We run rehabilitation clinics and build our own therapy equipment. Our therapists need a mobile gait trainer: a powered lower limb exoskeleton in a walking frame that rolls over the floor while an adult relearns to walk. Today two therapists hold the patient and move each leg by hand. One should be enough.

The patient is put in from the front on a low seat, raised until the feet leave the floor, then set down to walk. The machine moves hips and knees, follows the pelvis up and down, and takes part of the weight. The patient may hold on. Patient and therapist can each stop everything, and a patient must come down safely if power fails. Linings round the legs come off for washing; the rest is wiped with disinfectant.

Our workshop does sheet metal and machining, with two fitters. Tooling money is 40,000 EUR for the product's life.

| Need | Target |
|---|---|
| Patient | to 100 kg; pelvis 300–350 mm wide |
| Hip to knee; knee to sole | 375–455; 390–520 mm |
| Hip height | from 470 mm to feet 20 mm clear, at 20 mm/s |
| Hip and knee power | 40 N m, 90 peak; 100 and 150°/s |
| Hip | 15° back, 90° forward |
| Knee | 0–95° |
| Ankle | 10° down, 15° up |
| Pelvis | 40 mm free travel; support adjustable to at least 180 N throughout a step |
| Pull on a handhold | 250 N |
| Size, rolling straight | 900 wide, 1,450 mm long |
| Mass | 140 kg |
| Stability, patient raised | 10° slope |
| Battery | 48 V (our chargers), 4 h |
| Standard | IEC 80601-2-78 |
| Volume; unit cost | 60 a year; 30,000 EUR |

## Design

**1. Where the patient hangs**

A 100 kg patient weighs 981 N. The legs, harness and carriage that hang with him add about 480 N, so with its own moving parts the lift carries about 1.6 kN.

Two side columns would fit in 900 mm, but they need two lifts running in step and keep the therapist from the legs. I put one column behind the patient, on a U-shaped base that is open in front. The base is 60 x 30 x 3 steel tube, 800 wide.

The price is leverage. The hips hang 0.64 m ahead of the lift rails: 981 x 0.64 = 630 N m, and about 840 N m with the machinery. A 100 x 80 x 6 steel spine takes this with about 30 MPa at its lightening holes. The front castors swivel 66 mm ahead of the hips, which keeps the patient inside the wheelbase.

**2. Down without power**

A trapezoidal screw would hold by itself, but could not let the patient down in a power cut. A 20 x 5 ball screw runs backward when its brake opens. A reserve battery opens that brake, and a resistor slows the descent.

Going up, 1.6 kN needs 1,600 x 0.005 / (2π x 0.9) = 1.4 N m at the screw. The 200 W motor with its 10:1 gear is rated for 4 kN at 25 mm/s. A safety nut runs under the ball nut. The four guide blocks stand 220 apart in height, so each sees 840 / 0.22 / 2 = 1.9 kN, against 17.8 kN.

**3. Following the pelvis**

A pelvis that moves 20 mm in half a second needs 40 mm/s, and the lift makes 25. So the patient hangs on a second, sprung carriage with 50 mm of travel. Two springs of 2.4 N/mm change the support by about 90 N over a step of 19 mm. A screw shifts their preload by 10 mm each way. A pin locks the carriage at its top for steps in the air.

Two 5.5 mm steel blades join lift and carriage through slots 7.8 wide, too narrow for a finger. Both blade faces are ground, because the lift guides sit on one and the carriage guides on the other.

The carriage's front plate passes 385 N m to its side cheeks through dowels 84 apart: 385 / 0.084 / 2 = 2.3 kN a side. Holes drilled separately would not line up well enough for tight pins. They are reamed through both pieces at assembly, and the three pieces stay a set.

**4. One flat drive, four times**

A motor with an in-line planetary gear of this torque is some 150 long. With the hips set wide it would reach about 380 from the centre line, out past the handrails and into the therapist's way. A frameless motor inside a 100 mm drum, with a 100:1 strain wave gear, keeps the hip cover within 307.

- Torque: 0.75 x 100 x 0.7 = 52 N m from the motor. The gear limits it to 47, and to 110 at peak.
- Speed: the knee's 180°/s needs 3,000 rpm.
- Bearing: if the calf cuff alone took the gear's 110 N m, it would push with 1,050 N, on the widest calf 107 mm beside the crossed roller bearing. That is 1.05 + 2 x 0.112 / 0.058 = 4.9 kN, all that the bearing may take. The 90 N m asked for makes 4.0 kN.
- Brake: 0.6 x 100 = 60 N m before gear friction is to keep the legs locked while the patient is lowered; the torque of his weight on a bent knee has to be worked out.

A smaller knee drive would save weight but double the kinds of drive. At this cost I keep one.

**5. Legs that fit**

Separate links for each leg length would mean a workshop job for every patient. Instead a steel rod, 20 outside and 10 inside, slides in a guide and locks every 10 mm. At a locking hole its section modulus is about 600 mm³, so 110 N m gives some 185 MPa in 42CrMo4, with notch and fatigue still to be added. The keyway lies on the inner face, which the joint's torque does not stretch.

Only hips and knees need power, so the ankle is passive. A spring of 15 N/mm, pressed 8 mm at a 22 mm lever, lifts the toe with 2.6 N m.

**6. Holding the patient, and something to hold**

The waist belt hangs on steel hooks on the hip arms, so it follows the hip width: 272 to 392 between pads. Chest belt, cuffs and foot plates share the load. Cuff liners peel off hook tape for washing. The pads under the cuffs' buckles are sewn on and don't; they need hook tape too.

Fixed handrails would block entry, since their grips stand about 250 apart. These swing out by 90°, and a 10 mm pin, 84 from the pivot, locks them shut. A 250 N sideways pull at the tip loads it with 250 x 0.86 / 0.084 = 2.6 kN, against 10.7 allowed.

**7. Stops, power and cables**

Two stop buttons and a thumb switch in each grip open two channels, and all five brakes close. A stop holds until the therapist resets it. The 48 V, 20 Ah battery slides in low at the back.

One round cable hangs in a loop beside the lift, and its cores run on to a board behind the patient's back. From there the leg cables run through the hip rods, hollow motor shafts and thigh rods, so none hangs where a foot can catch it.

**Making**

- Frame: tube, sheet and plate, laser-cut, bent and welded; no moulds or dies.
- Housings, links and guides: milled aluminium. Hubs and shafts: turned.
- Large covers: printed in PA12, as 60 a year pay for no mould.
- Moulded: the leg cover (240 a year, one shape for all four links), the foot shell (120, one shape for both feet) and the foam back pad. Each needs draft.
- Bought: castors, guides, ball screw, motors, gears, bearings, brakes, electronics, buckles.

**Assembly and service**

1. Weld the base; fit castors and plinth; bolt on the spine, then fit rails, screw and motor.
2. Fit blades, electronics tray, column skin, console and battery.
3. Build the sprung carriage. See that it runs free, then ream and pin the front plate.
4. Grind each hub ring to suit its hub and bearing, screw the knee stops into the shanks' links, then build the four drives and both legs.
5. Bolt on the pelvis block and slide the legs into it; fit back unit, harness and handrails.

Windows in the tray reach the lift nut, guide blocks and coupling.

**Check against the brief**

- Patient's weight: spine and lift guides carry it by the sums above; the load on the carriage's guides, and stress and give of the cross tubes under the spine, have to be worked out.
- Patient fit: met. Thigh 365–465, knee to foot plate 380–530, pelvis 272–392.
- Hip height: met at the bottom, from 423; at the top, legs set to 455 and 520 hang 46 clear and the longest setting 26, less what the frame gives under the patient. For the 20 asked for, that may be 26 at most. 25 mm/s by rating.
- Hip and knee power: met by rating, 47 and 110 N m, 120 and 180°/s. Weak spots: at 110 N m the knee's output bearing has no margin left, and holding a heavy patient's thigh level with the knee bent takes an estimated 57–69 N m, and a straight leg more, which the drive can't do for long. Before release the knee's current limit must come down to 90 N m, and the holding time be found from the motor's heat.
- Joint ranges: met for each joint by itself. Hip 20° back and 100° forward, ankle 15° down and 20° up, knee 0–100°. At 110° the cuffs of the shortest leg would pass with only about 3 mm between their linings, and the slot in the link would by itself let the knee go on to 124°. The controller alone is too little to prevent that, so a steel piece, screwed into the slot of each shank's link, stops the knee at 103°. Some 125 mm from the knee, those 7° give the linings 125 x 0.122 = 15 mm more.
- Feet clear of the column: missed. A bent knee can carry a foot to the column, and the controller alone is too little to keep it off. Before release a monitor separate from the controller must open the stop channels before a foot gets there. Its own signals for the hip and knee angles and its limits for each leg length have to be worked out, and how far the leg then runs on has to be tested. The model doesn't have this monitor.
- Pelvis: travel met, 50 mm. Support calculated for a step that stays at least 18 mm below the top: (113 + 10 + 18) x 4.8 - 480 = 197 N at the heaviest setting, and more further down; weighing the carriage has to confirm its 480 N. Nearer the top it falls short, with 158 N at 10 mm down, where a 40 mm step starts: the preload must reach 15 mm, not 10. Until then the therapist has to set the lift's height to suit.
- Handhold: met by calculation for the lock pin, not shown for the welds. The bow's weld sees 84 MPa; a pull up or down bends the steel stub under the shut rail with about 110 at its root. What the welds may take is to be calculated, then tested.
- Size: met, 814 wide and about 1,290 long. Castors turned sideways sweep about 970, so it must go through doors straight.
- Mass: estimated at 110 kg, perhaps 125 once every piece is counted; to be weighed.
- Stability: estimated to tip at 17° forward and 21° sideways; to be tested.
- Battery: 960 Wh allow 240 W for 4 h; to be tested. We still have to ask for your chargers' voltage and plug.
- Lowering speed without power, whether one therapist is enough, wiping of the fabric belts and of the open cells under the toes, and the standard: to be tested.
- If the lift's software limit and upper sensor both fail, the blades dent the ends of the slots before the buffer is fully pressed. This stays open: the slots end at 1,162 and must reach past 1,170.
- Unit cost and tooling money: not costed. One drive for all four joints, one link, guide and leg cover for all four leg segments, laser-cut sheet and only three moulds serve them.

design.py (build123d, millimetres) builds the pieces and their assembly, and ends with product, the parts list, where each made piece names the folder of its shop programs. Its other words: bodies: what moves as one, the first standing still; joins: how the copies of a body hold; joints: a tree, each at 0 in the pose drawn; stops: copies that meet at the end of a range; couples: gears, screws, belts and cables; followers: pushed along until they touch; rolls: how it runs on the floor; springs: their two ends; cables: drawn only; order: each copy with the way it comes from, and how far; show: about six seconds of the product at work; along: threaded on before the wire is fixed; slings: cloth or cord fast to two bodies; carries: the load of its use; yearly: how many are made in a year; spec: the ratings, loads, sizes and flows of such a product; drives: what moves each axis; tools: tool points with their payload; tolerances: datums, sizes and fits that matter, by piece. Part 1 of 6:

FILE: design.py
"""Mobile gait trainer: two powered exoskeleton legs on a floating carriage, a lift column and a castor base.

The patient faces -x and the left leg lies at -y. Single pieces of the frame keep the machine's origin; pieces that
repeat, folded sheets and the pieces of the legs have their own.
"""
import math
from collections import namedtuple
from contextlib import contextmanager
from functools import cache

from build123d import *


# ---------------------------------------------------------------- features that the pieces share
X, Y, Z = Vector(1, 0, 0), Vector(0, 1, 0), Vector(0, 0, 1)
SIDES = (-1, 1)  # left, right
CUT = Mode.SUBTRACT
PITCH = {3: 0.5, 4: 0.7, 5: 0.8, 6: 1, 8: 1.25, 10: 1.5, 12: 1.75, 20: 2.5}
CORE = {3: 2.5, 4: 3.3, 5: 4.2, 6: 5, 8: 6.8, 10: 8.5, 12: 10.2}  # tap drills
CLEAR = {3: 3.4, 4: 4.5, 5: 5.5, 6: 6.6, 8: 9, 10: 11}
CAP_HEAD = {3: (5.5, 2.5), 4: (7, 3), 5: (8.5, 4), 6: (10, 5), 8: (13, 6), 10: (16, 8)}  # ISO 4762: head, key
COUNTERBORE = {3: 6.5, 4: 8, 5: 10, 6: 11, 8: 15, 10: 18}
SINK = 2.24  # ISO 10642: head over thread
POINT = 0.3  # height of a 118 degree drill point over its diameter
REAMING = 0.2  # what a drill leaves for the reamer
LEAD_IN = 0.4  # chamfer on turned edges
PRESS, SLIP = 0.05, 0.04  # interference and play, both on the shaft
TIGHT, BEARING_TIGHT = 0.02, 0.01  # interference on dowels and on ball bearings, which come at their size

Drilling = namedtuple("Drilling", "kind at along d depth blind sink pitch", defaults=(False, 0, 0))


def sin(degrees):
    return math.sin(math.radians(degrees))


def cos(degrees):
    return math.cos(math.radians(degrees))


def tan(degrees):
    return math.tan(math.radians(degrees))


def polar(radius, angle, z=0.0):
    return Vector(radius * cos(angle), radius * sin(angle), z)


def circle(diameter, count, z, start=0.0):
    """Points evenly spaced on a bolt circle."""
    return [polar(diameter / 2, start + 360 * k / count, z) for k in range(count)]


def plain(points, along, d, depth, blind=False):
    return [Drilling("plain", Vector(p), along, d, depth, blind) for p in points]


def clearance(points, along, m, depth):
    return plain(points, along, CLEAR[m], depth)


def tapped(points, along, m, depth, blind=False, pitch=None):
    return [Drilling("tapped", Vector(p), along, m, depth, blind, 0, pitch or PITCH[m]) for p in points]


def reamed(points, along, d, depth, blind=False):
    return [Drilling("reamed", Vector(p), along, d, depth, blind) for p in points]


def bored(points, along, d, depth):
    """Seats with a flat floor."""
    return [Drilling("bored", Vector(p), along, d, depth) for p in points]


def countersunk(points, along, m, depth):
    return [Drilling("countersunk", Vector(p), along, CLEAR[m], depth, False, SINK * m) for p in points]


def counterbored(points, along, m, depth, sink):
    return [Drilling("counterbored", Vector(p), along, CLEAR[m], depth, False, sink) for p in points]


def thread_of(hole):
    """The screw that passes through a clearance hole."""
    return next(m for m, d in CLEAR.items() if d == hole.d)


def first_drill(hole):
    """Diameter and full depth of the drill that opens a hole."""
    if hole.kind == "tapped":
        d = CORE[hole.d] if hole.pitch == PITCH[hole.d] else hole.d - hole.pitch
        return d, hole.depth + (3 * hole.pitch if hole.blind else 0)
    if hole.kind == "reamed":
        return hole.d - REAMING, hole.depth + (1 if hole.blind else 0)
    return hole.d, hole.depth


def spun(points):
    """A solid of revolution about Z through (radius, z) points."""
    corners = [Vector(r, 0, z) for k, (r, z) in enumerate(points) if (r, z) != points[k - 1]]
    return Solid.revolve(Face(Wire.make_polygon(corners)), 360, Axis.Z)


def drill(holes):
    """Cuts holes into the part in hand; threads are plain, at their major diameter."""
    cutters = []
    for hole in holes:
        r, (d, deep) = hole.d / 2, first_drill(hole)
        mouth = [(r, 0)]
        if hole.kind == "countersunk":
            mouth = [(hole.sink / 2, 0), (r, hole.sink / 2 - r)]
        if hole.kind == "counterbored":
            wide = COUNTERBORE[thread_of(hole)] / 2
            mouth = [(wide, 0), (wide, hole.sink), (r, hole.sink)]
        floor = [(d / 2, hole.depth), (d / 2, deep), (0, deep + POINT * d)] if hole.blind else [(0, hole.depth)]
        cutters.append(Plane(hole.at, z_dir=hole.along) * spun([(0, 0), *mouth, (r, hole.depth), *floor]))
    add(cutters, mode=CUT)


def block(xs, ys, zs, mode=Mode.ADD):
    """A box between two x, two y and two z."""
    (x0, x1), (y0, y1), (z0, z1) = sorted(xs), sorted(ys), sorted(zs)
    add(Solid.make_box(x1 - x0, y1 - y0, z1 - z0, Plane((x0, y0, z0))), mode=mode)


def peg(points, along, d, length, mode=Mode.ADD):
    """A cylinder from each point."""
    add([Solid.make_cylinder(d / 2, length, Plane(Vector(p), z_dir=along)) for p in points], mode=mode)


def both(half):
    return -half, half


def outline(*corners):
    """A sketch through (u, v) corners; a third number rounds that corner."""
    with BuildSketch(mode=Mode.PRIVATE) as sketch:
        points = [c[:2] for c in corners]
        turning = sum(a[0] * b[1] - a[1] * b[0] for a, b in zip(points, points[1:] + points[:1]))
        Polygon(*(points if turning > 0 else points[::-1]), align=None)
        for u, v, *radius in corners:
            if radius and radius[0]:
                fillet(sketch.vertices().sort_by_distance((u, v, 0))[0], radius[0])
    return sketch.sketch


def pad(us, vs, radius=0):
    """A rectangular sketch between two u and two v, with round corners."""
    (u0, u1), (v0, v1) = sorted(us), sorted(vs)
    return outline((u0, v0, radius), (u1, v0, radius), (u1, v1, radius), (u0, v1, radius))


def slot(start, end, width):
    """A straight slot between two centres."""
    a, b = Vector(start), Vector(end)
    with BuildSketch(mode=Mode.PRIVATE) as sketch:
        SlotCenterPoint((a + b) / 2, b, width)
    return sketch.sketch


def prism(sketch, axis, ends, mode=Mode.ADD):
    """Extrudes a sketch along X, Y or Z between two ends; the sketch's u and v are the other two axes in order."""
    low, high = sorted(ends)
    plane = Plane.YZ.offset(low) if axis is X else Plane.XZ.offset(-low) if axis is Y else Plane.XY.offset(low)
    extrude(plane * sketch, amount=high - low, dir=axis, mode=mode)


def contour(steps, inside=False):
    """(radius, z) along stepped diameters [(d, z from, z to), ...], with a lead-in on each edge that stands out."""
    way, points = -1 if inside else 1, []
    for k, (d, z0, z1) in enumerate(steps):
        r = d / 2
        rise = [way * (r - steps[i][0] / 2) if 0 <= i < len(steps) else math.inf for i in (k - 1, k + 1)]
        edge = [LEAD_IN if step > 2 * LEAD_IN and z1 - z0 > 3 * LEAD_IN else 0 for step in rise]
        points += [(r - way * edge[0], z0), (r, z0 + edge[0]), (r, z1 - edge[1]), (r - way * edge[1], z1)]
    return [p for k, p in enumerate(points) if k == 0 or p != points[k - 1]]


def turned(outside, inside=()):
    """Adds a turned body about Z, from its outer steps and the steps of its bore."""
    bore = contour(inside, True) if inside else [(0, outside[0][1]), (0, outside[-1][2])]
    add(spun(contour(outside) + bore[::-1]))


def sleeve(outer, inner, zs, mode=Mode.ADD):
    """A plain ring about Z."""
    add(spun([(inner / 2, zs[0]), (outer / 2, zs[0]), (outer / 2, zs[1]), (inner / 2, zs[1])]), mode=mode)


class Strip:
    """The section of a folded sheet: straights and (angle, inner radius) bends in turn, along x of its flat."""

    def __init__(self, thickness, *run):
        self.t, self.flats, self.bends, self.length = thickness, [], [], 0
        place = Location()
        for item in run:
            x = self.length
            if isinstance(item, tuple):
                angle, radius = item
                k = 0.38 if radius <= thickness else 0.43 if radius <= 3 * thickness else 0.5
                self.length += math.radians(abs(angle)) * (radius + k * thickness)
                centre = thickness + radius if angle > 0 else -radius
                self.bends.append((x, self.length, angle, radius, k, place, centre))
                place = place * Pos(x, 0, centre) * Rot(0, -angle, 0) * Pos(-self.length, 0, -centre)
            else:
                self.length += item
                self.flats.append((x, self.length, place))

    def start(self, flat):
        return self.flats[flat][0]

    def end(self, flat):
        return self.flats[flat][1]

    def point(self, x, y, z=0.0):
        """Where a point of the flat lies after folding."""
        place = next(place for x0, x1, place in self.flats if x0 - 1e-6 <= x <= x1 + 1e-6)
        return (place * Pos(x, y, z)).position

    def normal(self, x):
        return self.point(x, 0, 1) - self.point(x, 0, 0)

    def laid(self, flat, origin, x_dir, z_dir):
        """The place that brings the middle of one flat's underside to origin."""
        x0, x1, place = self.flats[flat]
        return frame(origin, x_dir, z_dir) * (place * Pos((x0 + x1) / 2, 0, 0)).inverse()

    def band(self, width, radius=3):
        """The flat of a plain strap."""
        return pad((0, self.length), both(width / 2), radius)

    def fold(self, flat):
        """Adds the flat sketch, folded, to the part in hand."""
        face, walls = flat.faces()[0], []
        reach = (face.bounding_box().min.Y - 1, face.bounding_box().max.Y + 1)
        for x0, x1, place in self.flats:
            for wall in face.intersect(pad((x0, x1), reach).face()).faces():
                walls.append(place * Solid.extrude(wall, Z * self.t))
        for x0, x1, angle, _, _, place, centre in self.bends:
            for zone in face.intersect(pad((x0, x1), reach).face()).faces():
                y0, y1 = zone.bounding_box().min.Y, zone.bounding_box().max.Y
                section = Face(Wire.make_polygon([(x0, y0, 0), (x0, y1, 0), (x0, y1, self.t), (x0, y0, self.t)]))
                walls.append(place * Solid.revolve(section, abs(angle), Axis((x0, 0, centre), -Y if angle > 0 else Y)))
        add(walls)


def disc(d, centre=(0, 0)):
    with BuildSketch(mode=Mode.PRIVATE) as sketch:
        with Locations(centre):
            Circle(d / 2)
    return sketch.sketch


def merged(*sketches):
    with BuildSketch(mode=Mode.PRIVATE) as result:
        for sketch in sketches:
            add(sketch)
    return result.sketch


def rounded(sketch, *corners):
    """A sketch with the corners next to (u, v, radius) rounded."""
    with BuildSketch(mode=Mode.PRIVATE) as result:
        add(sketch)
        for u, v, radius in corners:
            fillet(result.vertices().sort_by_distance((u, v, 0))[0], radius)
    return result.sketch


def inset(sketch, wall):
    with BuildSketch(mode=Mode.PRIVATE) as result:
        add(sketch)
        offset(amount=-wall)
    return result.sketch


def pierced(sketch, points, d):
    """A flat sketch with round holes."""
    with BuildSketch(mode=Mode.PRIVATE) as result:
        add(sketch)
        with Locations(*points):
            Circle(d / 2, mode=CUT)
    return result.sketch


def without(sketch, *windows):
    with BuildSketch(mode=Mode.PRIVATE) as result:
        add(sketch)
        for window in windows:
            add(window, mode=CUT)
    return result.sketch


def plate(flat, thickness, holes=()):
    """A flat sheet or plate on z = 0 with its drilled holes."""
    with BuildPart() as part:
        prism(flat, Z, (0, thickness))
        if holes:
            drill(holes)
    return part.part


def folded(strip, flat, holes=()):
    """A folded sheet or a strap, with its drilled holes."""
    with BuildPart() as part:
        strip.fold(flat)
        if holes:
            drill(holes)
    return part.part


def frame(origin, x_dir, z_dir):
    return Location(Plane(Vector(origin), x_dir, z_dir))


def facing(origin, z_dir):
    return Location(Plane(Vector(origin), z_dir=z_dir))


# ---------------------------------------------------------------- standard parts
def hexagon(flats):
    with BuildSketch(mode=Mode.PRIVATE) as sketch:
        RegularPolygon(flats / 2, 6, major_radius=False)
    return sketch.sketch


@cache
def make_screw(standard, m, length):
    r, tip = m / 2, min(0.12 * m, 0.6)
    head, key = CAP_HEAD[m]
    top, shape = {
        "ISO4762": (m, [(r, 0), (head / 2, 0), (head / 2, 0.9 * m), (0.45 * head, m)]),
        "ISO10642": (0, [(r, r - SINK * r), (SINK * r, 0)]),
        "ISO7380": (0.55 * m, [(r, 0), (0.95 * m, 0), (0.95 * m, 0.08 * m), (0.86 * m, 0.22 * m), (0.4 * m, 0.55 * m)]),
    }[standard]
    with BuildPart() as screw:
        add(spun([(0, -length), (r - tip, -length), (r, tip - length), *shape, (0, top)]))
        prism(hexagon(key if standard == "ISO4762" else 0.62 * m), Z, (top - (0.55 if standard == "ISO4762" else 0.4) * m, top), CUT)
    return screw.part


@cache
def make_tapping_screw():
    with BuildPart() as screw:
        add(spun([(0, -13), (0.35, -13), (1.75, -10.2), (1.75, 0), (3.3, 0), (3.3, 1.7), (2.2, 2.9), (0, 2.9)]))
        block(both(1.6), both(0.4), (1.3, 2.9), CUT)
        block(both(0.4), both(1.6), (1.3, 2.9), CUT)
    return screw.part


@cache
def make_dowel(d, length):
    with BuildPart() as dowel:
        peg([(0, 0, 0)], Z, d, length)
        chamfer(dowel.edges().filter_by(GeomType.CIRCLE), 0.1 * min(d, 6))
    return dowel.part


@cache
def make_ring(outer, inner, low, high, edge=0.0):
    """Washers, spacers, inserts, seals and the rings of bearings."""
    with BuildPart() as ring:
        sleeve(outer, inner, (low, high))
        if edge:
            chamfer(ring.edges().filter_by(GeomType.CIRCLE), edge)
    return ring.part


@cache
def make_flanged_bush(bore, flange, length):
    with BuildPart() as bush:
        sleeve(bore + 2 + TIGHT, bore + SLIP, (-length + 1, 0))
        sleeve(flange, bore + SLIP, (0, 1))
    return bush.part


@cache
def make_clinch_nut():
    with BuildPart() as nut:
        sleeve(7.9, 4, (0, 2))
        sleeve(5.4, 4, (-0.9, 0))
    return nut.part


@cache
def make_rivet(grip):
    with BuildPart() as rivet:
        head = [(3.5, 0), (2.9, 1.3), (1.6, 2.1), (0, 2.4)]
        add(spun([*[(r, -grip - z) for r, z in head[::-1]], (2, -grip), (2, 0), *head]))
    return rivet.part


SET_SCREW_EDGE = 0.6  # ISO 4026


@cache
def make_set_screw(m, length):
    with BuildPart() as screw:
        add(spun([(0, -length), (m / 2 - SET_SCREW_EDGE, -length), (m / 2, SET_SCREW_EDGE - length), (m / 2, 0), (0, 0)]))
        prism(hexagon(m / 2), Z, (-0.6 * m, 0), CUT)
    return screw.part


Key = namedtuple("Key", "width length shaft hub edge")  # DIN 6885 A: with the depths of its two keyways, and its chamfer
LIFT_KEY = Key(4, 10, 2.5, 1.8, 0.2)


def key_sketch(key, tight=0.0):
    return slot(*[(u, 0) for u in both((key.length - key.width) / 2)], key.width - tight)


@cache
def make_key(key):
    with BuildPart() as part:
        prism(key_sketch(key), Z, (0, key.width))
        chamfer(part.faces().filter_by(Axis.Z).edges(), key.edge)
    return part.part


def key_seat(key, d, z, out):
    """The floor of a key in a shaft about Z."""
    return frame(Z * z + out * (d / 2 - key.shaft), Z, out)


def cut_keyways(key, seats):
    add([seat * plate(key_sketch(key, TIGHT), key.width) for seat in seats], mode=CUT)


@cache
def make_rivet_nut():
    """As set in a 2 mm wall."""
    with BuildPart() as nut:
        add(spun([(2.35, 0.5), (3.45, 0.5), (3.45, 0), (3, 0), (3, -2), (4, -2), (4, -3.2), (2.95, -3.2), (2.95, -8), (2, -8), (2, -3.5), (2.35, -3.5)]))
    return nut.part


LOOP_D, CLIP_AXIS, CLIP_SCREW, CLIP_LEGS = 10, 6.2, 13, 2.4  # the carriage's cable and its P-clip
P_CLIP_HOLES = clearance([(CLIP_SCREW, 0, CLIP_LEGS)], -Z, 4, CLIP_LEGS)


@cache
def make_cable_clip():
    with BuildPart() as clip:
        prism(pierced(merged(disc(2 * CLIP_AXIS, (0, CLIP_AXIS)), pad((0, CLIP_SCREW + 5), (0, CLIP_LEGS))), [(0, CLIP_AXIS)], LOOP_D), Y, both(5))
        drill(P_CLIP_HOLES)
    return clip.part


THREAD_INSERT = (12, 1.25, 11)  # for M8 screws that are worked often in aluminium: its outer thread and its length


def insert_seat(point, along, depth):
    return tapped([point], along, THREAD_INSERT[0], depth, pitch=THREAD_INSERT[1])


STANDOFF = 8


@cache
def make_standoff():
    with BuildPart() as standoff:
        prism(hexagon(5.5), Z, (0, STANDOFF))
        peg([(0, 0, 0)], -Z, 3, 6)
        peg([(0, 0, STANDOFF)], -Z, 3, 6, CUT)
    return standoff.part


BAR_D, BAR_Z, BAR_WINDOW, BAR_END = 4, 5.5, (-4.6, 6), 11  # a strap goes round the friction bar, and its tail is pinched under the end bar
BUCKLE_BAR = 28


def friction_bar(x, way, width):
    """Cuts a strap's window into the buckle in hand, and sets the bar across it."""
    block([x + way * u for u in BAR_WINDOW], both(width / 2 + 0.5), (0, 10), CUT)
    peg([(x, -width / 2 - 1, BAR_Z)], Y, BAR_D, width + 2)


@cache
def make_buckle(half):
    """Side-release buckle for 50 mm webbing, 78 x 57 x 10, lying on z = 0: its socket or its tongue."""
    way = -1 if half == "socket" else 1
    with BuildPart() as buckle:
        prism(pad((12, way * (BUCKLE_BAR + BAR_END)), both(28.5), 4), Z, (0, 10))
        friction_bar(way * BUCKLE_BAR, way, 50)
        if half == "socket":
            block((-18, 12), both(26.7), (1.8, 8.2), CUT)
            peg([(-6, y, 0) for y in both(31)], Z, 20, 10, CUT)  # finger windows
        else:
            for y in (-22.5, 0, 22.5):
                prism(pad((-14, 13), (y - 4, y + 4), 3), Z, (2, 8))
    return buckle.part


# ---------------------------------------------------------------- the list of copies, and the order of work
PIECES, PLACES, BODIES, JOINS, JOINTS, STOPS, COUPLES, DRIVES, SPRINGS, CABLES = {}, {}, {"frame": []}, [], [], [], [], [], [], []
FOLLOWERS, SLINGS = [], []
ORDER = [[]]  # the main line, and above it the groups that are being built aside
WHITE, BLACK, DARK, ANODISED = "#f0f0f0 paint", "#2b2b2d paint", "#434447 paint", "black anodised"
STEEL, STRONG_STEEL, ALUMINIUM, SHEET_ALUMINIUM = "mild steel S235", "structural steel S355", "aluminium 6061-T6", "aluminium 5052-H32"


def made(name, material, finish, **more):
    PIECES[name] = {"folder": name.lower().replace(" ", "_"), "material": material, "finish": finish, **more}


def bought(name, what, material=None, finish=None, grams=None, **more):
    facts = {"material": material, "finish": finish, "grams": grams}
    PIECES[name] = {"bought": what, **{key: value for key, value in facts.items() if value}, **more}


def listed(vector):
    return [round(v, 4) for v in Vector(vector)]


def threads(holes):
    return [{"male": False, "d": h.d, "pitch": h.pitch, "from": listed(h.at), "to": listed(h.at + h.along * h.depth)} for h in holes if h.kind == "tapped"]


def stud(d, pitch, z0, z1):
    return {"male": True, "d": d, "pitch": pitch, "from": [0, 0, z0], "to": [0, 0, z1]}


def spot(place, point):
    return (place * Pos(Vector(point))).position


def aim(place, direction):
    return spot(place, direction) - place.position


def copy(piece, place, body):
    """Lists one more copy of a piece and gives its name."""
    PLACES.setdefault(piece, []).append(place)
    name = f"{piece}-{len(PLACES[piece])}"
    BODIES.setdefault(body, []).append(name)
    return name


def step(names, way=None, travel=0, **more):
    ORDER[-1].append({"put": list(names), **({"from": listed(way), "travel": travel} if way else {}), **more})
    return names


def put(piece, place, body, way=None, travel=0, **more):
    return step([copy(piece, place, body)], way, travel, **more)[0]


def put_all(piece, places, body, way, travel):
    return step([copy(piece, place, body) for place in places], way, travel)


def join(names, other, kind):
    JOINS.extend([name, other, kind] for name in ([names] if isinstance(names, str) else names))


@contextmanager
def aside(name, way=None, travel=0, **more):
    """What is put inside the block is built as a group, which then goes in as one."""
    ORDER.append([])
    yield
    steps = ORDER.pop()
    ORDER[-1].append({"group": name, "steps": steps})
    step(["@" + name], way, travel, **more)


def fasten(holes, length, body, place=Location(), standard="ISO4762", m=None, proud=0.0, travel=None, finish="blackened steel"):
    """Screws into clearance holes; proud is what lies between the head and the hole's mouth.
    Every screw in metal is set with medium threadlocker, as are the castor stems, the plungers and the set screws on pins."""
    m, kind = m or thread_of(holes[0]), holes[0].kind
    standard = "ISO10642" if kind == "countersunk" else standard
    piece = {"ISO4762": "Cap screw", "ISO10642": "Countersunk screw", "ISO7380": "Button screw"}[standard] + f" M{m}x{length}"
    bought(piece, f"{standard} M{m}x{length}", finish=finish)
    seat = holes[0].sink if kind == "counterbored" else -proud
    for along in {tuple(listed(h.along)): h.along for h in holes}.values():
        places = [place * facing(h.at + h.along * seat, -h.along) for h in holes if (h.along - along).length < 1e-3]
        names = put_all(piece, places, body, aim(place, -along), travel or length + max(seat, 0) + 3)
    return names


def dowel(d, length, place, body, into, way, travel=None, hard=True):
    """A pin pressed into a reamed hole; stops and shear pins are hardened, pivots are h8 for their bushes."""
    piece = f"{'Dowel' if hard else 'Pivot pin'} {d}x{length}"
    if hard:
        bought(piece, f"hardened dowel pin {d} m6 x {length}, steel, ISO 8734", "hardened steel, 60 HRC", "ground steel", round(0.0062 * d * d * length, 1))
    else:
        bought(piece, f"ISO2338 {d}x{length}")
    name = put(piece, place, body, way, travel or length + 3)
    join(name, into, "press")
    return name


def set_screw(m, length, tip, out, body):
    """Its tip bears on a pin."""
    bought(f"Set screw M{m}x{length}", f"ISO4026 M{m}x{length}", finish="blackened steel")
    return put(f"Set screw M{m}x{length}", facing(tip + out * length, out), body, out, length + 3)


def fit_keys(key, seats, body, shaft):
    piece = f"Key {key.width}x{key.length}"
    bought(piece, f"parallel key DIN6885 A {key.width} x {key.width} x {key.length}, steel C45", "steel C45", "bright steel", round(0.0075 * key.width ** 2 * key.length, 1))
    join([put(piece, seat, body, aim(seat, Z), 8) for seat in seats], shaft, "press")


def fit_cable_clip(place, body):
    bought("Cable clip", "nylon P-clip 10 mm, 10 wide, M4, black", "PA6", "black plastic", 0.85)
    put("Cable clip", place, body, aim(place, Z), 10)
    fasten(P_CLIP_HOLES, 8, body, place, "ISO7380")


def joint(name, kind, on, moves, at, axis, limits=None, **more):
    JOINTS.append({"name": name, "type": kind, "on": on, "moves": moves, "at": listed(at), "axis": listed(axis), **({"range": list(limits)} if limits else {}), **more})


def stop(name, at, first, second):
    STOPS.append({"joint": name, "at": at, "between": [first, second]})


def cable(d, *points, finish="black rubber"):
    """Points are (body, point, direction), or with a fourth item the place that they are measured in."""
    through = []
    for body, point, direction, *place in points:
        place = place[0] if place else Location()
        through.append([body, listed(spot(place, point)), listed(aim(place, Vector(direction).normalized()))])
    CABLES.append({"d": d, "finish": finish, "through": through})


# ================================================================ base
BASE_W, BASE_H, BASE_WALL, TUBE_CORNER = 30, 60, 3, 4
BASE_Z = (145, 205)
BASE_FRONT, BASE_REAR, TRACK, BASE_BEND = -117, 825, 385, 90  # centre line of the tube
BASE_PATH = [Vector(x, y, sum(BASE_Z) / 2) for x, y in ((BASE_FRONT, -TRACK), (BASE_REAR, -TRACK), (BASE_REAR, TRACK), (BASE_FRONT, TRACK))]
BASE_INSIDE = TRACK - BASE_W / 2
CASTOR_X = (-68, 712)
CASTOR_HEIGHT, CASTOR_TRAIL, WHEEL_D = 135, 32, 100
CASTORS = [(x, side * TRACK) for x in CASTOR_X for side in SIDES]
BOSS_D, BOSS_SHANK, BOSS_IN = 24, 18, 20
BASE_HOLES = plain([(x, y, BASE_Z[0]) for x, y in CASTORS], Z, BOSS_SHANK + 0.2, BASE_WALL)
CROSS, CROSS_WALL, CROSS_CORNER, CROSS_X, CROSS_TOP = 40, 4, 6, (575, 715), 190  # cross tubes under the plinth, for the column's 840 N m
DECK_T, DECK_X, DECK_Y = 12, (CROSS_X[0] - 10, CROSS_X[1] + 10), 88
DECK_TOP = CROSS_TOP + DECK_T
FOOT_T, FOOT_X, FOOT_Y = 10, (562, 699), 77  # the spine's foot
DECK_WINDOW = pad((602, 678), both(28), 10)  # in deck and foot, under the spine's hollow
FOOT_SCREWS = [(x, y) for x in (578, 612, 646, 680) for y in both(62)]
PLINTH_X, PLINTH_Y, PLINTH_R, PLINTH_T = (489, 807), 367, 62, 3
PLINTH_TOP = BASE_Z[1] + PLINTH_T
PLINTH_SCREW_Y = 300
PLINTH_SCREWS = [(x, y) for x in CROSS_X for y in both(PLINTH_SCREW_Y)]
RUNNER_SCREWS = [(738, y) for y in both(90)]


def box_section(width, height, wall, radius):
    return without(pad(both(width / 2), both(height / 2), radius), pad(both(width / 2 - wall), both(height / 2 - wall), radius - wall))


def make_base_tube():
    with BuildPart() as tube:
        with BuildLine() as path:
            FilletPolyline(*BASE_PATH, radius=BASE_BEND)
        sweep(Plane(BASE_PATH[0], Y, X) * box_section(BASE_W, BASE_H, BASE_WALL, TUBE_CORNER), path.line)
        drill(BASE_HOLES)
    return tube.part


BOSS_STEPS = [(BOSS_D, 0, BASE_Z[0] - CASTOR_HEIGHT), (BOSS_SHANK, BASE_Z[0] - CASTOR_HEIGHT, BASE_Z[0] - CASTOR_HEIGHT + BOSS_IN)]
BOSS_HOLES = tapped([(0, 0, 0)], Z, 12, BOSS_STEPS[-1][2])  # M12 castor stem


@cache
def make_castor_boss():
    with BuildPart() as boss:
        turned(BOSS_STEPS)
        drill(BOSS_HOLES)
    return boss.part


CROSS_HOLES = tapped([(0, y, CROSS / 2) for y in both(PLINTH_SCREW_Y)], -Z, 4, CROSS_WALL)


@cache
def make_cross_tube():
    with BuildPart() as tube:
        prism(box_section(CROSS, CROSS, CROSS_WALL, CROSS_CORNER), Y, both(BASE_INSIDE))
        drill(CROSS_HOLES)
    return tube.part


DECK_FLAT = without(pad(DECK_X, both(DECK_Y), 8), DECK_WINDOW)
DECK_HOLES = tapped([(x, y, DECK_T) for x, y in FOOT_SCREWS], -Z, 10, DECK_T)


def make_deck():
    return plate(DECK_FLAT, DECK_T, DECK_HOLES)


PLINTH_HALF = [(PLINTH_X[0], PLINTH_Y, PLINTH_R), (PLINTH_X[1], PLINTH_Y, BASE_BEND - (TRACK - PLINTH_Y))]
PLINTH_FLAT = without(outline(*PLINTH_HALF, *[(x, -y, r) for x, y, r in PLINTH_HALF[::-1]]), pad((FOOT_X[0] - 2, FOOT_X[1] + 2), both(FOOT_Y + 2), 6))
PLINTH_SINKS = countersunk([(x, y, PLINTH_T) for x, y in PLINTH_SCREWS], -Z, 4, PLINTH_T)
PLINTH_HOLES = PLINTH_SINKS + tapped([(x, y, PLINTH_T) for x, y in RUNNER_SCREWS], -Z, 3, PLINTH_T)


def make_plinth_top():
    return plate(PLINTH_FLAT, PLINTH_T, PLINTH_HOLES)


APRON_TAIL = 3
APRON = Strip(PLINTH_T, APRON_TAIL, (90, PLINTH_R - PLINTH_T), 2 * (PLINTH_Y - PLINTH_R), (90, PLINTH_R - PLINTH_T), APRON_TAIL)
APRON_FLAT = pad((0, APRON.length), (0, BASE_H))


def make_plinth_apron():
    return folded(APRON, APRON_FLAT)


@cache
def make_tube_plug():
    with BuildPart() as plug:
        prism(pad(both(BASE_W / 2), both(BASE_H / 2), TUBE_CORNER), X, (-5, 0))
        fillet(plug.faces().sort_by(Axis.X)[0].edges(), 2)
        prism(box_section(BASE_W - 2 * BASE_WALL + 0.2, BASE_H - 2 * BASE_WALL + 0.2, 1.6, 2), X, (0, 17))
    return plug.part


AXLE = Vector(CASTOR_TRAIL, 0, WHEEL_D / 2 - CASTOR_HEIGHT)


@cache
def make_castor_head():
    with BuildPart() as head:
        turned([(12, -22, -6), (40, -6, 0), (12, 0, 25)])
    return head.part


@cache
def make_castor_fork():
    with BuildPart() as fork:
        prism(outline((-23, -12, 3), (30, -12, 10), (48, -40, 20), (46, -100, 12), (16, -100, 12), (-23, -45, 25)), Y, both(22))
        fillet(fork.edges().filter_by(Axis.Y, reverse=True), 4)
        peg([(0, 0, -6.2)], -Z, 44, 16)
        prism(outline((30, -16), (98, -10, 2), (98, -17, 2), (30, -30)), Y, both(15))
        peg([AXLE - Y * 16], Y, WHEEL_D + 5, 32, CUT)
        peg([AXLE - Y * 17], Y, 8, 34)
        peg([(0, 0, 0)], -Z, 12.1, 22.2, CUT)
    return fork.part


@cache
def make_castor_wheel():
    with BuildPart() as wheel:
        add(spun([(4.05, -15.8), (14, -15.8), (38, -13), (44, -13), (44, 13), (38, 13), (14, 15.8), (4.05, 15.8)]))
    return wheel.part


@cache
def make_castor_tyre():
    with BuildPart() as tyre:
        sleeve(WHEEL_D, 88, both(13))
        fillet(tyre.edges().filter_by(GeomType.CIRCLE).group_by(SortBy.RADIUS)[-1], 5)
    return tyre.part


made("Base tube", STEEL, WHITE)
made("Castor boss", STEEL, WHITE)
made("Cross tube", STRONG_STEEL, WHITE)
made("Deck", STEEL, WHITE)
made("Plinth top", SHEET_ALUMINIUM, DARK)
made("Plinth apron", SHEET_ALUMINIUM, DARK)
bought("Tube plug", "tube end plug for tube 60 x 30 x 3", "LDPE", "white plastic", 12)
bought("Plinth spacer", "aluminium spacer 4.3 x 10 x 15", "aluminium", "aluminium", 3)
CASTOR = "medical swivel castor 100 x 32, stem M12 x 25, brake, 100 kg"
bought("Castor head", CASTOR, "zinc steel", "white plastic", 100, threads=[stud(12, 1.75, 0, 25)])
bought("Castor fork", CASTOR, "PA6-GF30", "white plastic", 220)
bought("Castor wheel", CASTOR, "PA6", "white plastic", 150)
bought("Castor tyre", CASTOR, "polyurethane", "dark grey rubber", 60)
WHEELS = []


def fit_base():
    tube = put("Base tube", Location(), "frame")
    join(put_all("Castor boss", [Pos(x, y, CASTOR_HEIGHT) for x, y in CASTORS], "frame", -Z, 30), tube, "weld")  # MIG
    cross = put_all("Cross tube", [Pos(x, 0, CROSS_TOP - CROSS / 2) for x in CROSS_X], "frame", Z, 70)
    join(cross, tube, "weld")
    join(cross, put("Deck", Pos(0, 0, CROSS_TOP), "frame", Z, 30), "weld")
    join(put_all("Tube plug", [Pos(BASE_FRONT, y, sum(BASE_Z) / 2) for y in both(TRACK)], "frame", -X, 25), tube, "press")
    for x, y in CASTORS:
        name = f"{'front' if x < 0 else 'rear'} {'left' if y < 0 else 'right'}"
        place = Pos(x, y, CASTOR_HEIGHT) * Rot(0, 0, 180 if x < 0 else 0)
        hub = place * facing(AXLE, Y)
        unit = [copy("Castor head", place, "frame"), copy("Castor fork", place, name + " fork"),
                copy("Castor wheel", hub, name + " wheel"), copy("Castor tyre", hub, name + " wheel")]
        step(unit, -Z, 35)
        joint(name + " swivel", "hinge", "frame", name + " fork", place.position, Z)
        joint(name + " roll", "hinge", name + " fork", name + " wheel", hub.position, Y)
        WHEELS.append([name + " roll", unit[-1]])
    put_all("Plinth spacer", [Pos(x, y, CROSS_TOP) for x, y in PLINTH_SCREWS], "frame", Z, 20)
    top = Pos(0, 0, BASE_Z[1])
    with aside("plinth", Z, 70):
        lid = put("Plinth top", top, "frame")
        apron = put("Plinth apron", frame((PLINTH_X[0] + PLINTH_R + APRON_TAIL, -PLINTH_Y, BASE_Z[0]), -X, Y), "frame", -Z, 20)
        join(apron, lid, "weld")  # TIG, from inside
    fasten(PLINTH_SINKS, 25, "frame", top)


# ================================================================ lift
LIFT = (-485, 145)  # the hips go from a low seat up to 1038, where the longest legs, 1011 to the tread, hang clear of the floor while the float is locked
SPINE_X, SPINE_W, SPINE_WALL, SPINE_CORNER = (590, 690), 80, 6, 8
SPINE_Z = (DECK_TOP + FOOT_T, 1246)
SEAT_DEPTH, SEAT_X, SEAT_FROM = 0.5, (628, 652), 290  # ground seats of the rails
SEAT_Y = SPINE_W / 2 - SEAT_DEPTH
RAIL_X, RAIL_Z, RAIL_PITCH = sum(SPINE_X) / 2, (305, 1245), 60
RAIL_SCREW_Z = [RAIL_Z[0] + 20 + RAIL_PITCH * k for k in range(16)]
Guide = namedtuple("Guide", "rail_w rail_h waist height gap width length steel along across m deep")
GUIDE_20 = Guide(20, 17.5, 14.6, 30, 4.6, 44, 77.5, 50.5, 36, 32, 5, 6)  # profile rail, size 20
GUIDE_15 = Guide(15, 15, 11, 28, 4.3, 34, 61.4, 39.4, 26, 26, 4, 5)  # profile rail, size 15
BLOCK_Z = (835, 1055)
BLADE_STOCK, BLADE_T = 6, 5.5  # ground on both faces, so that the two float guides lie true
BLADE_Y = (SEAT_Y + GUIDE_20.height, SEAT_Y + GUIDE_20.height + BLADE_T)
SUPPORT_HEIGHT, SUPPORT_PITCH = 28, 54  # BK15 and BF15 support units
SCREW_X = SPINE_X[0] - SUPPORT_HEIGHT
SCREW_TOP, LEAD, BUFFER_T = 1027, 5, 10
NUT_FLANGE, NUT_BODY, NUT_PCD, SAFETY_NUT = 10, 41, 47, 15  # the safety nut runs free under the flange, and takes the load if the balls fail
THREAD_L = LIFT[1] - LIFT[0] + SAFETY_NUT + NUT_FLANGE + NUT_BODY + 2 * BUFFER_T
SCREW_BOTTOM = SCREW_TOP - THREAD_L
NUT_Z = SCREW_TOP - BUFFER_T - LIFT[1] - NUT_BODY  # the face of the ball nut's flange
NUT_SCREWS = [polar(NUT_PCD / 2, a) for a in (45, 90, 135, 225, 270, 315)]
BRACKET_H = 30
BRACKET_SCREWS = [(SCREW_X + dx, NUT_Z + BRACKET_H / 2) for dx in (-4, 16)]
COUPLING_Z, COUPLING_L, COUPLING_HUB, GEARMOTOR_SHAFT = 49, 35, 11, 28  # each shaft ends where its hub does, short of the spider
MOTOR_Z, MOTOR_BRACKET_T, MOTOR_BRACKET_W = SCREW_TOP + COUPLING_Z + COUPLING_L - COUPLING_HUB + GEARMOTOR_SHAFT, 8, 66
MOTOR_BRACKET_SCREWS = [(y, MOTOR_Z + dz) for y in both(24) for dz in (-22, -44)]
FIXED_SCREWS = [(y, SCREW_TOP + dz) for y in both(SUPPORT_PITCH / 2) for dz in (6, 21)]
FLOATING_SCREWS = [(y, SCREW_BOTTOM - 10) for y in both(SUPPORT_PITCH / 2)]
SENSOR_X, SENSOR_Z = 607, (340, 1221)  # the left blade trips them 10 before the lower buffer and 5 before the upper one
TRAY_SCREWS = [(y, z) for y in both(22) for z in (470, 800, 1020)]
LIGHTENING_D, LIGHTENING_Z = 50, range(305, 1186, 110)
SPINE_WINDOWS = (plain([(SPINE_X[1], 0, z) for z in LIGHTENING_Z], -X, LIGHTENING_D, SPINE_WALL)
                 + plain([(SPINE_X[0], 0, z) for z in LIGHTENING_Z if SCREW_BOTTOM < z < SCREW_TOP or z > MOTOR_Z], X, LIGHTENING_D, SPINE_WALL))
SPINE_HOLES = (
    [h for side in SIDES for h in tapped([(RAIL_X, side * SEAT_Y, z) for z in RAIL_SCREW_Z], Y * -side, 5, SPINE_WALL - SEAT_DEPTH)]
    + tapped([(SENSOR_X, -SPINE_W / 2, z + dz) for z in SENSOR_Z for dz in both(10)], Y, 4, SPINE_WALL)
    + tapped([(SPINE_X[0], y, z) for y, z in FIXED_SCREWS + FLOATING_SCREWS + MOTOR_BRACKET_SCREWS], X, 6, SPINE_WALL)
    + tapped([(SPINE_X[1], y, z) for y, z in TRAY_SCREWS], -X, 6, SPINE_WALL))


def make_spine():
    with BuildPart() as spine:
        prism(Pos(RAIL_X, 0) * box_section(SPINE_X[1] - SPINE_X[0], SPINE_W, SPINE_WALL, SPINE_CORNER), Z, SPINE_Z)
        for side in SIDES:
            block(SEAT_X, (side * SEAT_Y, side * SPINE_W), (SEAT_FROM, SPINE_Z[1]), CUT)
        drill(SPINE_HOLES + SPINE_WINDOWS)
    return spine.part


SPINE_FOOT_FLAT = without(pierced(pad(FOOT_X, both(FOOT_Y), 5), FOOT_SCREWS, CLEAR[10]), DECK_WINDOW)


def make_spine_foot():
    return plate(SPINE_FOOT_FLAT, FOOT_T)


def rail_section(guide, play=0.0):
    w, waist, h = guide.rail_w / 2 + play, guide.waist / 2 + play, guide.rail_h
    half = [(w, 0), (w, 0.3 * h + play), (waist, 0.45 * h + play), (waist, 0.6 * h - play), (w, 0.75 * h - play), (w, h + play)]
    return outline(*half, *[(-u, v) for u, v in half[::-1]])


LIFT_RAIL_HOLES = counterbored([(z - RAIL_Z[0], 0, GUIDE_20.rail_h) for z in RAIL_SCREW_Z], -Z, 5, GUIDE_20.rail_h, 8.5)


@cache
def make_lift_rail():
    with BuildPart() as rail:
        prism(rail_section(GUIDE_20), X, (0, RAIL_Z[1] - RAIL_Z[0]))
        drill(LIFT_RAIL_HOLES)
    return rail.part


def block_holes(guide):
    return tapped([(x, y, guide.height) for x in both(guide.along / 2) for y in both(guide.across / 2)], -Z, guide.m, guide.deep)


@cache
def make_guide_block(guide):
    with BuildPart() as carriage:
        block(both(guide.steel / 2), both(guide.width / 2), (guide.gap, guide.height))
        block(both(guide.length / 2), both(guide.width / 2 - 1), (guide.gap, guide.height - 1))  # end caps
        prism(rail_section(guide, 0.05), X, both(guide.length), CUT)
        drill(block_holes(guide))
    return carriage.part


def block_pattern(guide, x, zs):
    return [(x + dx, z + dz) for z in zs for dx in both(guide.across / 2) for dz in both(guide.along / 2)]


FLOAT_RAIL_X, FLOAT_BLOCK_Z = 480, (976, 1069)
SPRING_X, SHELF_Z = 415, (947, 963)
SHELF_SCREWS = [(SPRING_X + dx, sum(SHELF_Z) / 2) for dx in (-18, 0, 18)]
NOSE_X, NOSE_Z, BLADE_NECK = 385, (948, 1100), 1015  # the neck passes through the column's slot
CORE_D, DUCT_WALL, DUCT_X, DUCT_FLANGE_X = 3.6, 0.9, (496, 532), (521, 546)  # the cable's cores run under the right neck in a duct, one over the other
DUCT_ROOM = (CORE_D + 0.4, 3 * CORE_D + 0.4)
DUCT_SCREWS = [(x, NOSE_Z[0] + 8) for x in (527, 540)]
BLADE_CLIP = (572, NOSE_Z[0] - DUCT_ROOM[1] / 2)
SHEAR_PIN = 6
FLOAT_LOCK = (SPRING_X, 975)  # the float's lock goes into a hardened bush in the right blade
LOCK_BUSH_BORE, LOCK_BUSH_D, LOCK_BUSH_L, LOCK_BUSH_HEAD = 13, 22, 16, (26, 4)  # DIN 172; it takes the lock's pin with 0.5 of play all round
FLOAT_TILT = (1, -1)  # the patient's weight pushes the lower float block back and the upper one forward, 3.2 kN each
BLOCK_PINS = [(FLOAT_RAIL_X + way * (GUIDE_15.width + SHEAR_PIN) / 2, z) for way, z in zip(FLOAT_TILT, FLOAT_BLOCK_Z)]
BLADE_OUTLINE = outline((NOSE_X, NOSE_Z[0], 3), (548, NOSE_Z[0], 3), (548, NUT_Z - 4, 4), (598, NUT_Z - 4, 12), (612, BLOCK_Z[0] - 30, 6), (666, BLOCK_Z[0] - 30, 6),
                        (666, BLOCK_Z[1] + 30, 6), (612, BLOCK_Z[1] + 30, 10), (530, BLADE_NECK, 10), (503, BLADE_NECK, 6), (503, NOSE_Z[1], 4), (455, NOSE_Z[1], 8), (NOSE_X, 975, 8))
BLADE_WINDOW = outline((592, 950, 12), (615, 890, 12), (640, 880, 10), (640, 1010, 12), (592, 1010, 20))
BLADE_FLAT = without(BLADE_OUTLINE, BLADE_WINDOW)


def blade_holes(points, m):
    return clearance([(x, z, BLADE_T) for x, z in points], -Z, m, BLADE_T)


BLADE_HOLES = (blade_holes(block_pattern(GUIDE_20, RAIL_X, BLOCK_Z), 5) + blade_holes(BRACKET_SCREWS, 8)
               + blade_holes(block_pattern(GUIDE_15, FLOAT_RAIL_X, FLOAT_BLOCK_Z), 4) + blade_holes(SHELF_SCREWS, 6)
               + reamed([(x, z, BLADE_T) for x, z in BLOCK_PINS], -Z, SHEAR_PIN - TIGHT, BLADE_T) + reamed([(*FLOAT_LOCK, BLADE_T)], -Z, LOCK_BUSH_D, BLADE_T)
               + tapped([(x, z, BLADE_T) for x, z in [(BLADE_CLIP[0], BLADE_CLIP[1] + CLIP_SCREW), *DUCT_SCREWS]], -Z, 4, BLADE_T))


@cache
def make_blade():
    return plate(BLADE_FLAT, BLADE_T, BLADE_HOLES)


DUCT_FLANGE_T = 3
DUCT_HOLES = clearance([(x, BLADE_Y[0] - DUCT_FLANGE_T, z) for x, z in DUCT_SCREWS], Y, 4, DUCT_FLANGE_T)

def make_cable_duct():
    lane, floor = sum(BLADE_Y) / 2, NOSE_Z[0] - DUCT_ROOM[1]
    with BuildPart() as duct:
        block(DUCT_X, [lane + y for y in both(DUCT_ROOM[0] / 2 + DUCT_WALL)], (floor - 1, NOSE_Z[0]))
        block(DUCT_X, [lane + y for y in both(DUCT_ROOM[0] / 2)], (floor, NOSE_Z[0]), CUT)
        prism(pad(DUCT_FLANGE_X, (floor - 1, NOSE_Z[0] + 14), 2), Y, (BLADE_Y[0] - DUCT_FLANGE_T, BLADE_Y[0]))
        drill(DUCT_HOLES)
    return duct.part


def inward(points, y, m, depth=1):
    """Clearance holes at (x, z) on the face at y, which point to the middle of the machine."""
    return clearance([(x, y, z) for x, z in points], Y if y < 0 else -Y, m, depth)


def end_threads(points, y, m, depth):
    """Blind threads at (x, z) in both ends of a piece that spans from -y to y."""
    return [h for side in SIDES for h in tapped([(x, side * y, z) for x, z in points], Y * -side, m, depth, True)]


NUT_BORE = 36
NUT_BRACKET_HOLES = (tapped([Vector(SCREW_X, 0, NUT_Z) + p for p in NUT_SCREWS], Z, 6, 12, True) + end_threads(BRACKET_SCREWS, BLADE_Y[0], 8, 16)
                     + bored([(SCREW_X, 0, NUT_Z)], Z, NUT_BORE, BRACKET_H))


def make_nut_bracket():
    with BuildPart() as bracket:
        block((SCREW_X - 25, SCREW_X + 25), both(BLADE_Y[0]), (NUT_Z, NUT_Z + BRACKET_H))
        drill(NUT_BRACKET_HOLES)
    return bracket.part


SCREW_KEY, MOTOR_KEY = key_seat(LIFT_KEY, 12, COUPLING_Z + 5, X), key_seat(LIFT_KEY, 12, 6 - GEARMOTOR_SHAFT, X)


def make_ball_screw():
    """Its shoulder under the fixed bearing lies on z = 0."""
    with BuildPart() as screw:
        turned([(15 + BEARING_TIGHT, -THREAD_L - 13, -THREAD_L), (20, -THREAD_L, 0), (15, 0, 40), (12, 40, COUPLING_Z + COUPLING_HUB)])
        cut_keyways(LIFT_KEY, [SCREW_KEY])
    return screw.part


NUT_HOLES = clearance([p - Z * NUT_FLANGE for p in NUT_SCREWS], Z, 6, NUT_FLANGE)


def make_ball_nut():
    with BuildPart() as nut:
        peg([(0, 0, 0)], -Z, 58, NUT_FLANGE)
        block(both(22), both(30), (-NUT_FLANGE, 0), Mode.INTERSECT)
        peg([(0, 0, 0)], Z, NUT_BORE - SLIP, NUT_BODY)
        peg([(0, 0, -NUT_FLANGE)], -Z, 34, SAFETY_NUT)
        peg([(0, 0, NUT_BODY)], -Z, 20 + SLIP, NUT_BODY + NUT_FLANGE + SAFETY_NUT, CUT)
        drill(NUT_HOLES)
    return nut.part


def support_holes(screws, z0):
    return clearance([(-10, y, z - z0) for y, z in screws], X, 6, SUPPORT_HEIGHT + 10)


def make_support(length, screws, z0):
    """A ball screw's support unit about the screw's axis; its foot lies toward +x."""
    with BuildPart() as support:
        prism(outline((SUPPORT_HEIGHT, -35), (SUPPORT_HEIGHT, 35), (-10, 35), (-10, 20), (-20, 20), (-20, -20), (-10, -20), (-10, -35)), Z, (0, length))
        peg([(0, 0, 0)], Z, 24.1, length, CUT)
        drill(support_holes(screws, z0))
    return support.part


def make_screw_lock_nut():
    with BuildPart() as nut:
        prism(pad(both(11), both(11), 3), Z, (0, 11))
        peg([(0, 0, 0)], Z, 15, 11, CUT)
    return nut.part


COUPLING_HUBS = ((0, COUPLING_HUB), (COUPLING_L - COUPLING_HUB, COUPLING_L))
COUPLING_HOLES = counterbored([(-10, -15, sum(zs) / 2) for zs in COUPLING_HUBS], Y, 3, 14.5, 10.5)
COUPLING_THREADS = tapped([(-10, 0.5, sum(zs) / 2) for zs in COUPLING_HUBS], Y, 3, 12)


def make_coupling():
    low, high = COUPLING_HUBS
    with BuildPart() as coupling:
        turned([(30, *low), (28, low[1], high[0]), (30, *high)], [(12, *low), (8, low[1], high[0]), (12, *high)])
        for zs in COUPLING_HUBS:
            block((-15, 0), both(0.5), zs, CUT)
            block((0, 6 + LIFT_KEY.hub), both(LIFT_KEY.width / 2), zs, CUT)
        drill(COUPLING_HOLES + COUPLING_THREADS)
    return coupling.part


GEARMOTOR_PCD, GEARMOTOR_PILOT, GEARMOTOR_L = 40, 26, 172
GEARMOTOR_HOLES = tapped(circle(GEARMOTOR_PCD, 4, 0, 45), Z, 5, 10)


def make_gearmotor():
    with BuildPart() as motor:
        turned([(GEARMOTOR_PILOT - 0.2, -3, 0), (52, 0, 50), (51, 50, 52), (52, 52, 128), (48, 128, GEARMOTOR_L)])
        block(both(9), (-34, -20), (128, 150))  # socket
        peg([(0, 0, -3)], Z, 12.1, 20, CUT)
        drill(GEARMOTOR_HOLES)
    return motor.part


def make_gearmotor_shaft():
    with BuildPart() as shaft:
        turned([(12, -GEARMOTOR_SHAFT, 16.9)])
        cut_keyways(LIFT_KEY, [MOTOR_KEY])
    return shaft.part


MOTOR_SEAT_HOLES = clearance([Vector(SCREW_X, 0, MOTOR_Z - MOTOR_BRACKET_T) + h.at for h in GEARMOTOR_HOLES], Z, 5, MOTOR_BRACKET_T)
MOTOR_LEG_HOLES = clearance([(SPINE_X[0] - MOTOR_BRACKET_T, y, z) for y, z in MOTOR_BRACKET_SCREWS], X, 6, MOTOR_BRACKET_T)
MOTOR_BRACKET_HOLES = MOTOR_SEAT_HOLES + MOTOR_LEG_HOLES + bored([(SCREW_X, 0, MOTOR_Z - MOTOR_BRACKET_T)], Z, GEARMOTOR_PILOT, MOTOR_BRACKET_T)


def make_motor_bracket():
    with BuildPart() as bracket:
        prism(pad((SCREW_X - 27, SPINE_X[0]), both(MOTOR_BRACKET_W / 2)), Z, (MOTOR_Z - MOTOR_BRACKET_T, MOTOR_Z))
        block((SPINE_X[0] - MOTOR_BRACKET_T, SPINE_X[0]), both(MOTOR_BRACKET_W / 2), (MOTOR_Z - 53, MOTOR_Z))
        drill(MOTOR_BRACKET_HOLES)
    return bracket.part


LIFT_BUFFER_FLAT = pierced(disc(34), [(0, 0)], 22)


@cache
def make_lift_buffer():
    return plate(LIFT_BUFFER_FLAT, BUFFER_T)


SENSOR_HOLES = clearance([(0, y, 5) for y in both(10)], -Z, 4, 5)


@cache
def make_end_sensor():
    with BuildPart() as sensor:
        prism(pad(both(8), both(15), 2), Z, (0, 5))
        prism(pad(both(8), both(6), 2), Z, (5, 26))
        drill(SENSOR_HOLES)
    return sensor.part


made("Spine", STEEL, BLACK)
made("Spine foot", STEEL, BLACK)
made("Blade", STRONG_STEEL, BLACK)
made("Nut bracket", ALUMINIUM, "aluminium")
made("Motor bracket", ALUMINIUM, "aluminium")
made("Lift buffer", "rubber NBR", "black rubber")
made("Cable duct", "PA12", "black plastic")
LIFT_GUIDE, BALL_SCREW = "profile rail and carriage 20, standard, 940 long, 17.8 kN", "rolled ball screw set, lead 5, diameter 20, machined ends, with safety nut, 15 kN"
GEARMOTOR = "servo gearmotor 52 mm, 48 V 200 W, planetary 10 to 1, with encoder and spring brake"
bought("Lift rail", LIFT_GUIDE, "bearing steel", "ground steel", 2080)
bought("Lift block", LIFT_GUIDE, "bearing steel", "ground steel", 300, threads=threads(block_holes(GUIDE_20)))
bought("Ball screw", BALL_SCREW, "bearing steel", "bright steel", 1730, threads=[stud(15, 1, 27, 40)])
bought("Ball nut", BALL_SCREW, "bearing steel", "grey steel", 408)
FIXED_SUPPORT, FLOATING_SUPPORT = "ball screw support BK15, paired angular contact bearings", "ball screw support BF15, ball bearing 6002"
bought("Fixed support", FIXED_SUPPORT, "steel", "blackened steel", 480)
bought("Fixed support rings", FIXED_SUPPORT, "bearing steel", "bright steel", 55)
bought("Screw lock nut", FIXED_SUPPORT, "steel", "blackened steel", 25, threads=threads(tapped([(0, 0, 0)], Z, 15, 11, pitch=1)))
bought("Floating support", FLOATING_SUPPORT, "steel", "blackened steel", 360)
bought("Floating support ring", FLOATING_SUPPORT, "bearing steel", "bright steel", 18)
bought("Coupling", "jaw coupling 30 x 35 with clamping hubs, keyed bores 12 and 12, 12.5 N m", "aluminium", "aluminium", 50, threads=threads(COUPLING_THREADS))
bought("Gearmotor", GEARMOTOR, "steel", "black paint", 1900, threads=threads(GEARMOTOR_HOLES))
bought("Gearmotor shaft", GEARMOTOR, "steel", "bright steel", 40)
bought("End sensor", "inductive limit sensor 24 V, range 5 mm", "PBT", "yellow plastic", 25)


def fit_lift():
    with aside("spine", Z, 60):
        foot = put("Spine foot", Pos(0, 0, DECK_TOP), "frame")
        join(put("Spine", Location(), "frame", Z, 20), foot, "weld")  # MIG, all round
    fasten(clearance([(x, y, SPINE_Z[0]) for x, y in FOOT_SCREWS], -Z, 10, FOOT_T), 20, "frame")
    for side in SIDES:
        seat = frame((RAIL_X, side * SEAT_Y, RAIL_Z[0]), Z, Y * side)
        rail = put("Lift rail", seat, "frame", Y * side, 30)
        fasten(LIFT_RAIL_HOLES, 16, "frame", seat)
        for z in BLOCK_Z:
            put("Lift block", seat * Pos(z - RAIL_Z[0], 0, 0), "lift", Z, RAIL_Z[1] + 50 - z)
    for z in SENSOR_Z:
        seat = frame((SENSOR_X, -SPINE_W / 2, z), X, -Y)
        put("End sensor", seat, "frame", -Y, 40)
        fasten(SENSOR_HOLES, 10, "frame", seat)
    axis, nut_seat, foot_seat = Pos(SCREW_X, 0, SCREW_TOP), Pos(SCREW_X, 0, NUT_Z), Pos(SCREW_X, 0, SCREW_BOTTOM - 20)
    with aside("ball screw", -X, 70):
        screw, nut = step([copy("Ball screw", axis, "lift screw"), copy("Ball nut", nut_seat, "lift")])
        put("Nut bracket", Location(), "lift", Z, 150)
        fasten(NUT_HOLES, 20, "lift", nut_seat)
        upper = put("Lift buffer", axis * Pos(0, 0, -BUFFER_T), "frame", Z, 80)
        fixed, rings = step([copy("Fixed support", axis, "frame"), copy("Fixed support rings", axis, "lift screw")], Z, 70)
        put("Screw lock nut", axis * Pos(0, 0, 27), "lift screw", Z, 40)
        lower = put("Lift buffer", Pos(SCREW_X, 0, SCREW_BOTTOM), "frame", -Z, 30)
        floating, ring = step([copy("Floating support", foot_seat, "frame"), copy("Floating support ring", foot_seat, "lift screw")], -Z, 30)
        fit_keys(LIFT_KEY, [axis * SCREW_KEY], "lift screw", screw)
        coupling = put("Coupling", axis * Pos(0, 0, COUPLING_Z), "lift screw", Z, 25)
    join(upper, fixed, "glue")
    join(lower, floating, "glue")
    join(ring, screw, "press")
    fasten(support_holes(FIXED_SCREWS, SCREW_TOP), 45, "frame", axis)
    fasten(support_holes(FLOATING_SCREWS, SCREW_BOTTOM - 20), 45, "frame", foot_seat)
    with aside("lift motor", Z, 200):
        put("Motor bracket", Location(), "frame")
        seat = Pos(SCREW_X, 0, MOTOR_Z)
        motor, shaft = step([copy("Gearmotor", seat, "frame"), copy("Gearmotor shaft", seat, "lift screw")], Z, 40)
        fasten(MOTOR_SEAT_HOLES, 16, "frame")
        fit_keys(LIFT_KEY, [seat * MOTOR_KEY], "lift screw", shaft)
    fasten(MOTOR_LEG_HOLES, 14, "frame")
    fasten(COUPLING_HOLES, 12, "lift screw", axis * Pos(0, 0, COUPLING_Z))
    join([screw, shaft], coupling, "clamp")
    for side in SIDES:
        put("Blade", frame((0, side * sum(BLADE_Y) / 2 + BLADE_T / 2, 0), X, -Y), "lift", Y * side, 30)
        fasten(inward(block_pattern(GUIDE_20, RAIL_X, BLOCK_Z), side * BLADE_Y[1], 5), 10, "lift")
        fasten(inward(BRACKET_SCREWS, side * BLADE_Y[1], 8), 20, "lift")
    fit_cable_clip(frame((BLADE_CLIP[0], BLADE_Y[1], BLADE_CLIP[1]), Z, Y), "lift")
    put("Cable duct", Location(), "lift", -Z, 30)
    fasten(DUCT_HOLES, 8, "lift", standard="ISO7380")
    joint("lift", "slide", "frame", "lift", (RAIL_X, 0, sum(BLOCK_Z) / 2), Z, LIFT)
    joint("lift screw", "hinge", "frame", "lift screw", axis.position, Z)
    stop("lift", LIFT[0], nut, lower)
    stop("lift", LIFT[1], nut, upper)
    COUPLES.append({"follows": "lift screw", "drive": "lift", "ratio": -360 / LEAD, "between": [screw, nut], "unit": True})
    # The motor's 0.64 N m would give 6.4 kN; the drive's current limits keep it to 6.2 N m at the coupling. The full load is 1.6 kN.
    DRIVES.append({"joint": "lift", "by": [motor, shaft], "rated": 4000, "peak": 7000, "speed": 25, "brake": True})


# ================================================================ column
COLUMN_X, COLUMN_Y, COLUMN_R, COLUMN_TOP = (516, 768), 160, 55, 1295
SKIN_T, SKIN_FLANGE, CLINCH_HOLE = 2, 22, 5.4
SLOPE, SLOPE_X = 50, 655  # the back falls away from here
SLOPE_TOP = Vector(SLOPE_X, 0, COLUMN_TOP)
DOWN_SLOPE, OFF_SLOPE = Vector(cos(SLOPE), 0, -sin(SLOPE)), Vector(sin(SLOPE), 0, cos(SLOPE))
SLOT_W, SLOT_Z = 7.8, (392, 1162)  # too narrow for a finger
SKIN_SCREW_Y, SKIN_SCREW_Z, CONSOLE_SCREW_Z = 146, (300, 560, 820, 1060), 1120
HANDLE_D, HANDLE_WALL, HANDLE_Y, HANDLE_X, HANDLE_INSET, HANDLE_BEND, HANDLE_FOOT = 22, 2, 238, 741, 21, 66, 708
STUB_D = 12
TRAY_T, TRAY_Y, TRAY_Z = 3, 128, (214, 1090)


def on_slope(down, off, y=0.0):
    return SLOPE_TOP + DOWN_SLOPE * down + OFF_SLOPE * off + Y * y


def slope_height(x, off=0.0):
    return COLUMN_TOP - (x - SLOPE_X) * tan(SLOPE) + off / cos(SLOPE)


def side_view(point):
    return point.X, point.Z


STUBS = [(HANDLE_X, 762), side_view(on_slope(135, -HANDLE_INSET)), side_view(on_slope(95, -HANDLE_INSET))]

SKIN_SIDE = COLUMN_X[1] - COLUMN_X[0] - COLUMN_R - 2 * SKIN_T
SKIN = Strip(SKIN_T, SKIN_FLANGE - 2 * SKIN_T, (90, SKIN_T), SKIN_SIDE, (90, COLUMN_R - SKIN_T), 2 * (COLUMN_Y - COLUMN_R),
             (90, COLUMN_R - SKIN_T), SKIN_SIDE, (90, SKIN_T), SKIN_FLANGE - 2 * SKIN_T)
SKIN_PLACE = frame((COLUMN_X[1], SKIN_FLANGE - COLUMN_Y, 0), -Y, -X)


def mirrored(strip, points):
    """Points of one half of a symmetric flat, followed by those of the other half."""
    return [*points, *[(strip.length - u, *rest) for u, *rest in points[::-1]]]


def skin_u(x):
    return SKIN.start(1) + COLUMN_X[1] - 2 * SKIN_T - x


SKIN_SHOULDER = slope_height(COLUMN_X[1]) - 4
SKIN_FLAT = without(
    outline(*mirrored(SKIN, [(0, PLINTH_TOP), (0, SKIN_SHOULDER), (SKIN.start(1) + 1, SKIN_SHOULDER),
                             (SKIN.start(1) + 1, slope_height(COLUMN_X[1] - 2 * SKIN_T - 1)), (skin_u(SLOPE_X), COLUMN_TOP)])),
    *[pad((SKIN.length / 2 + y - SLOT_W / 2, SKIN.length / 2 + y + SLOT_W / 2), SLOT_Z, 3) for y in both(sum(BLADE_Y) / 2)])
SKIN_NUTS = mirrored(SKIN, [(SKIN_SCREW_Y - COLUMN_Y + SKIN_FLANGE, z) for z in (*SKIN_SCREW_Z, CONSOLE_SCREW_Z)])
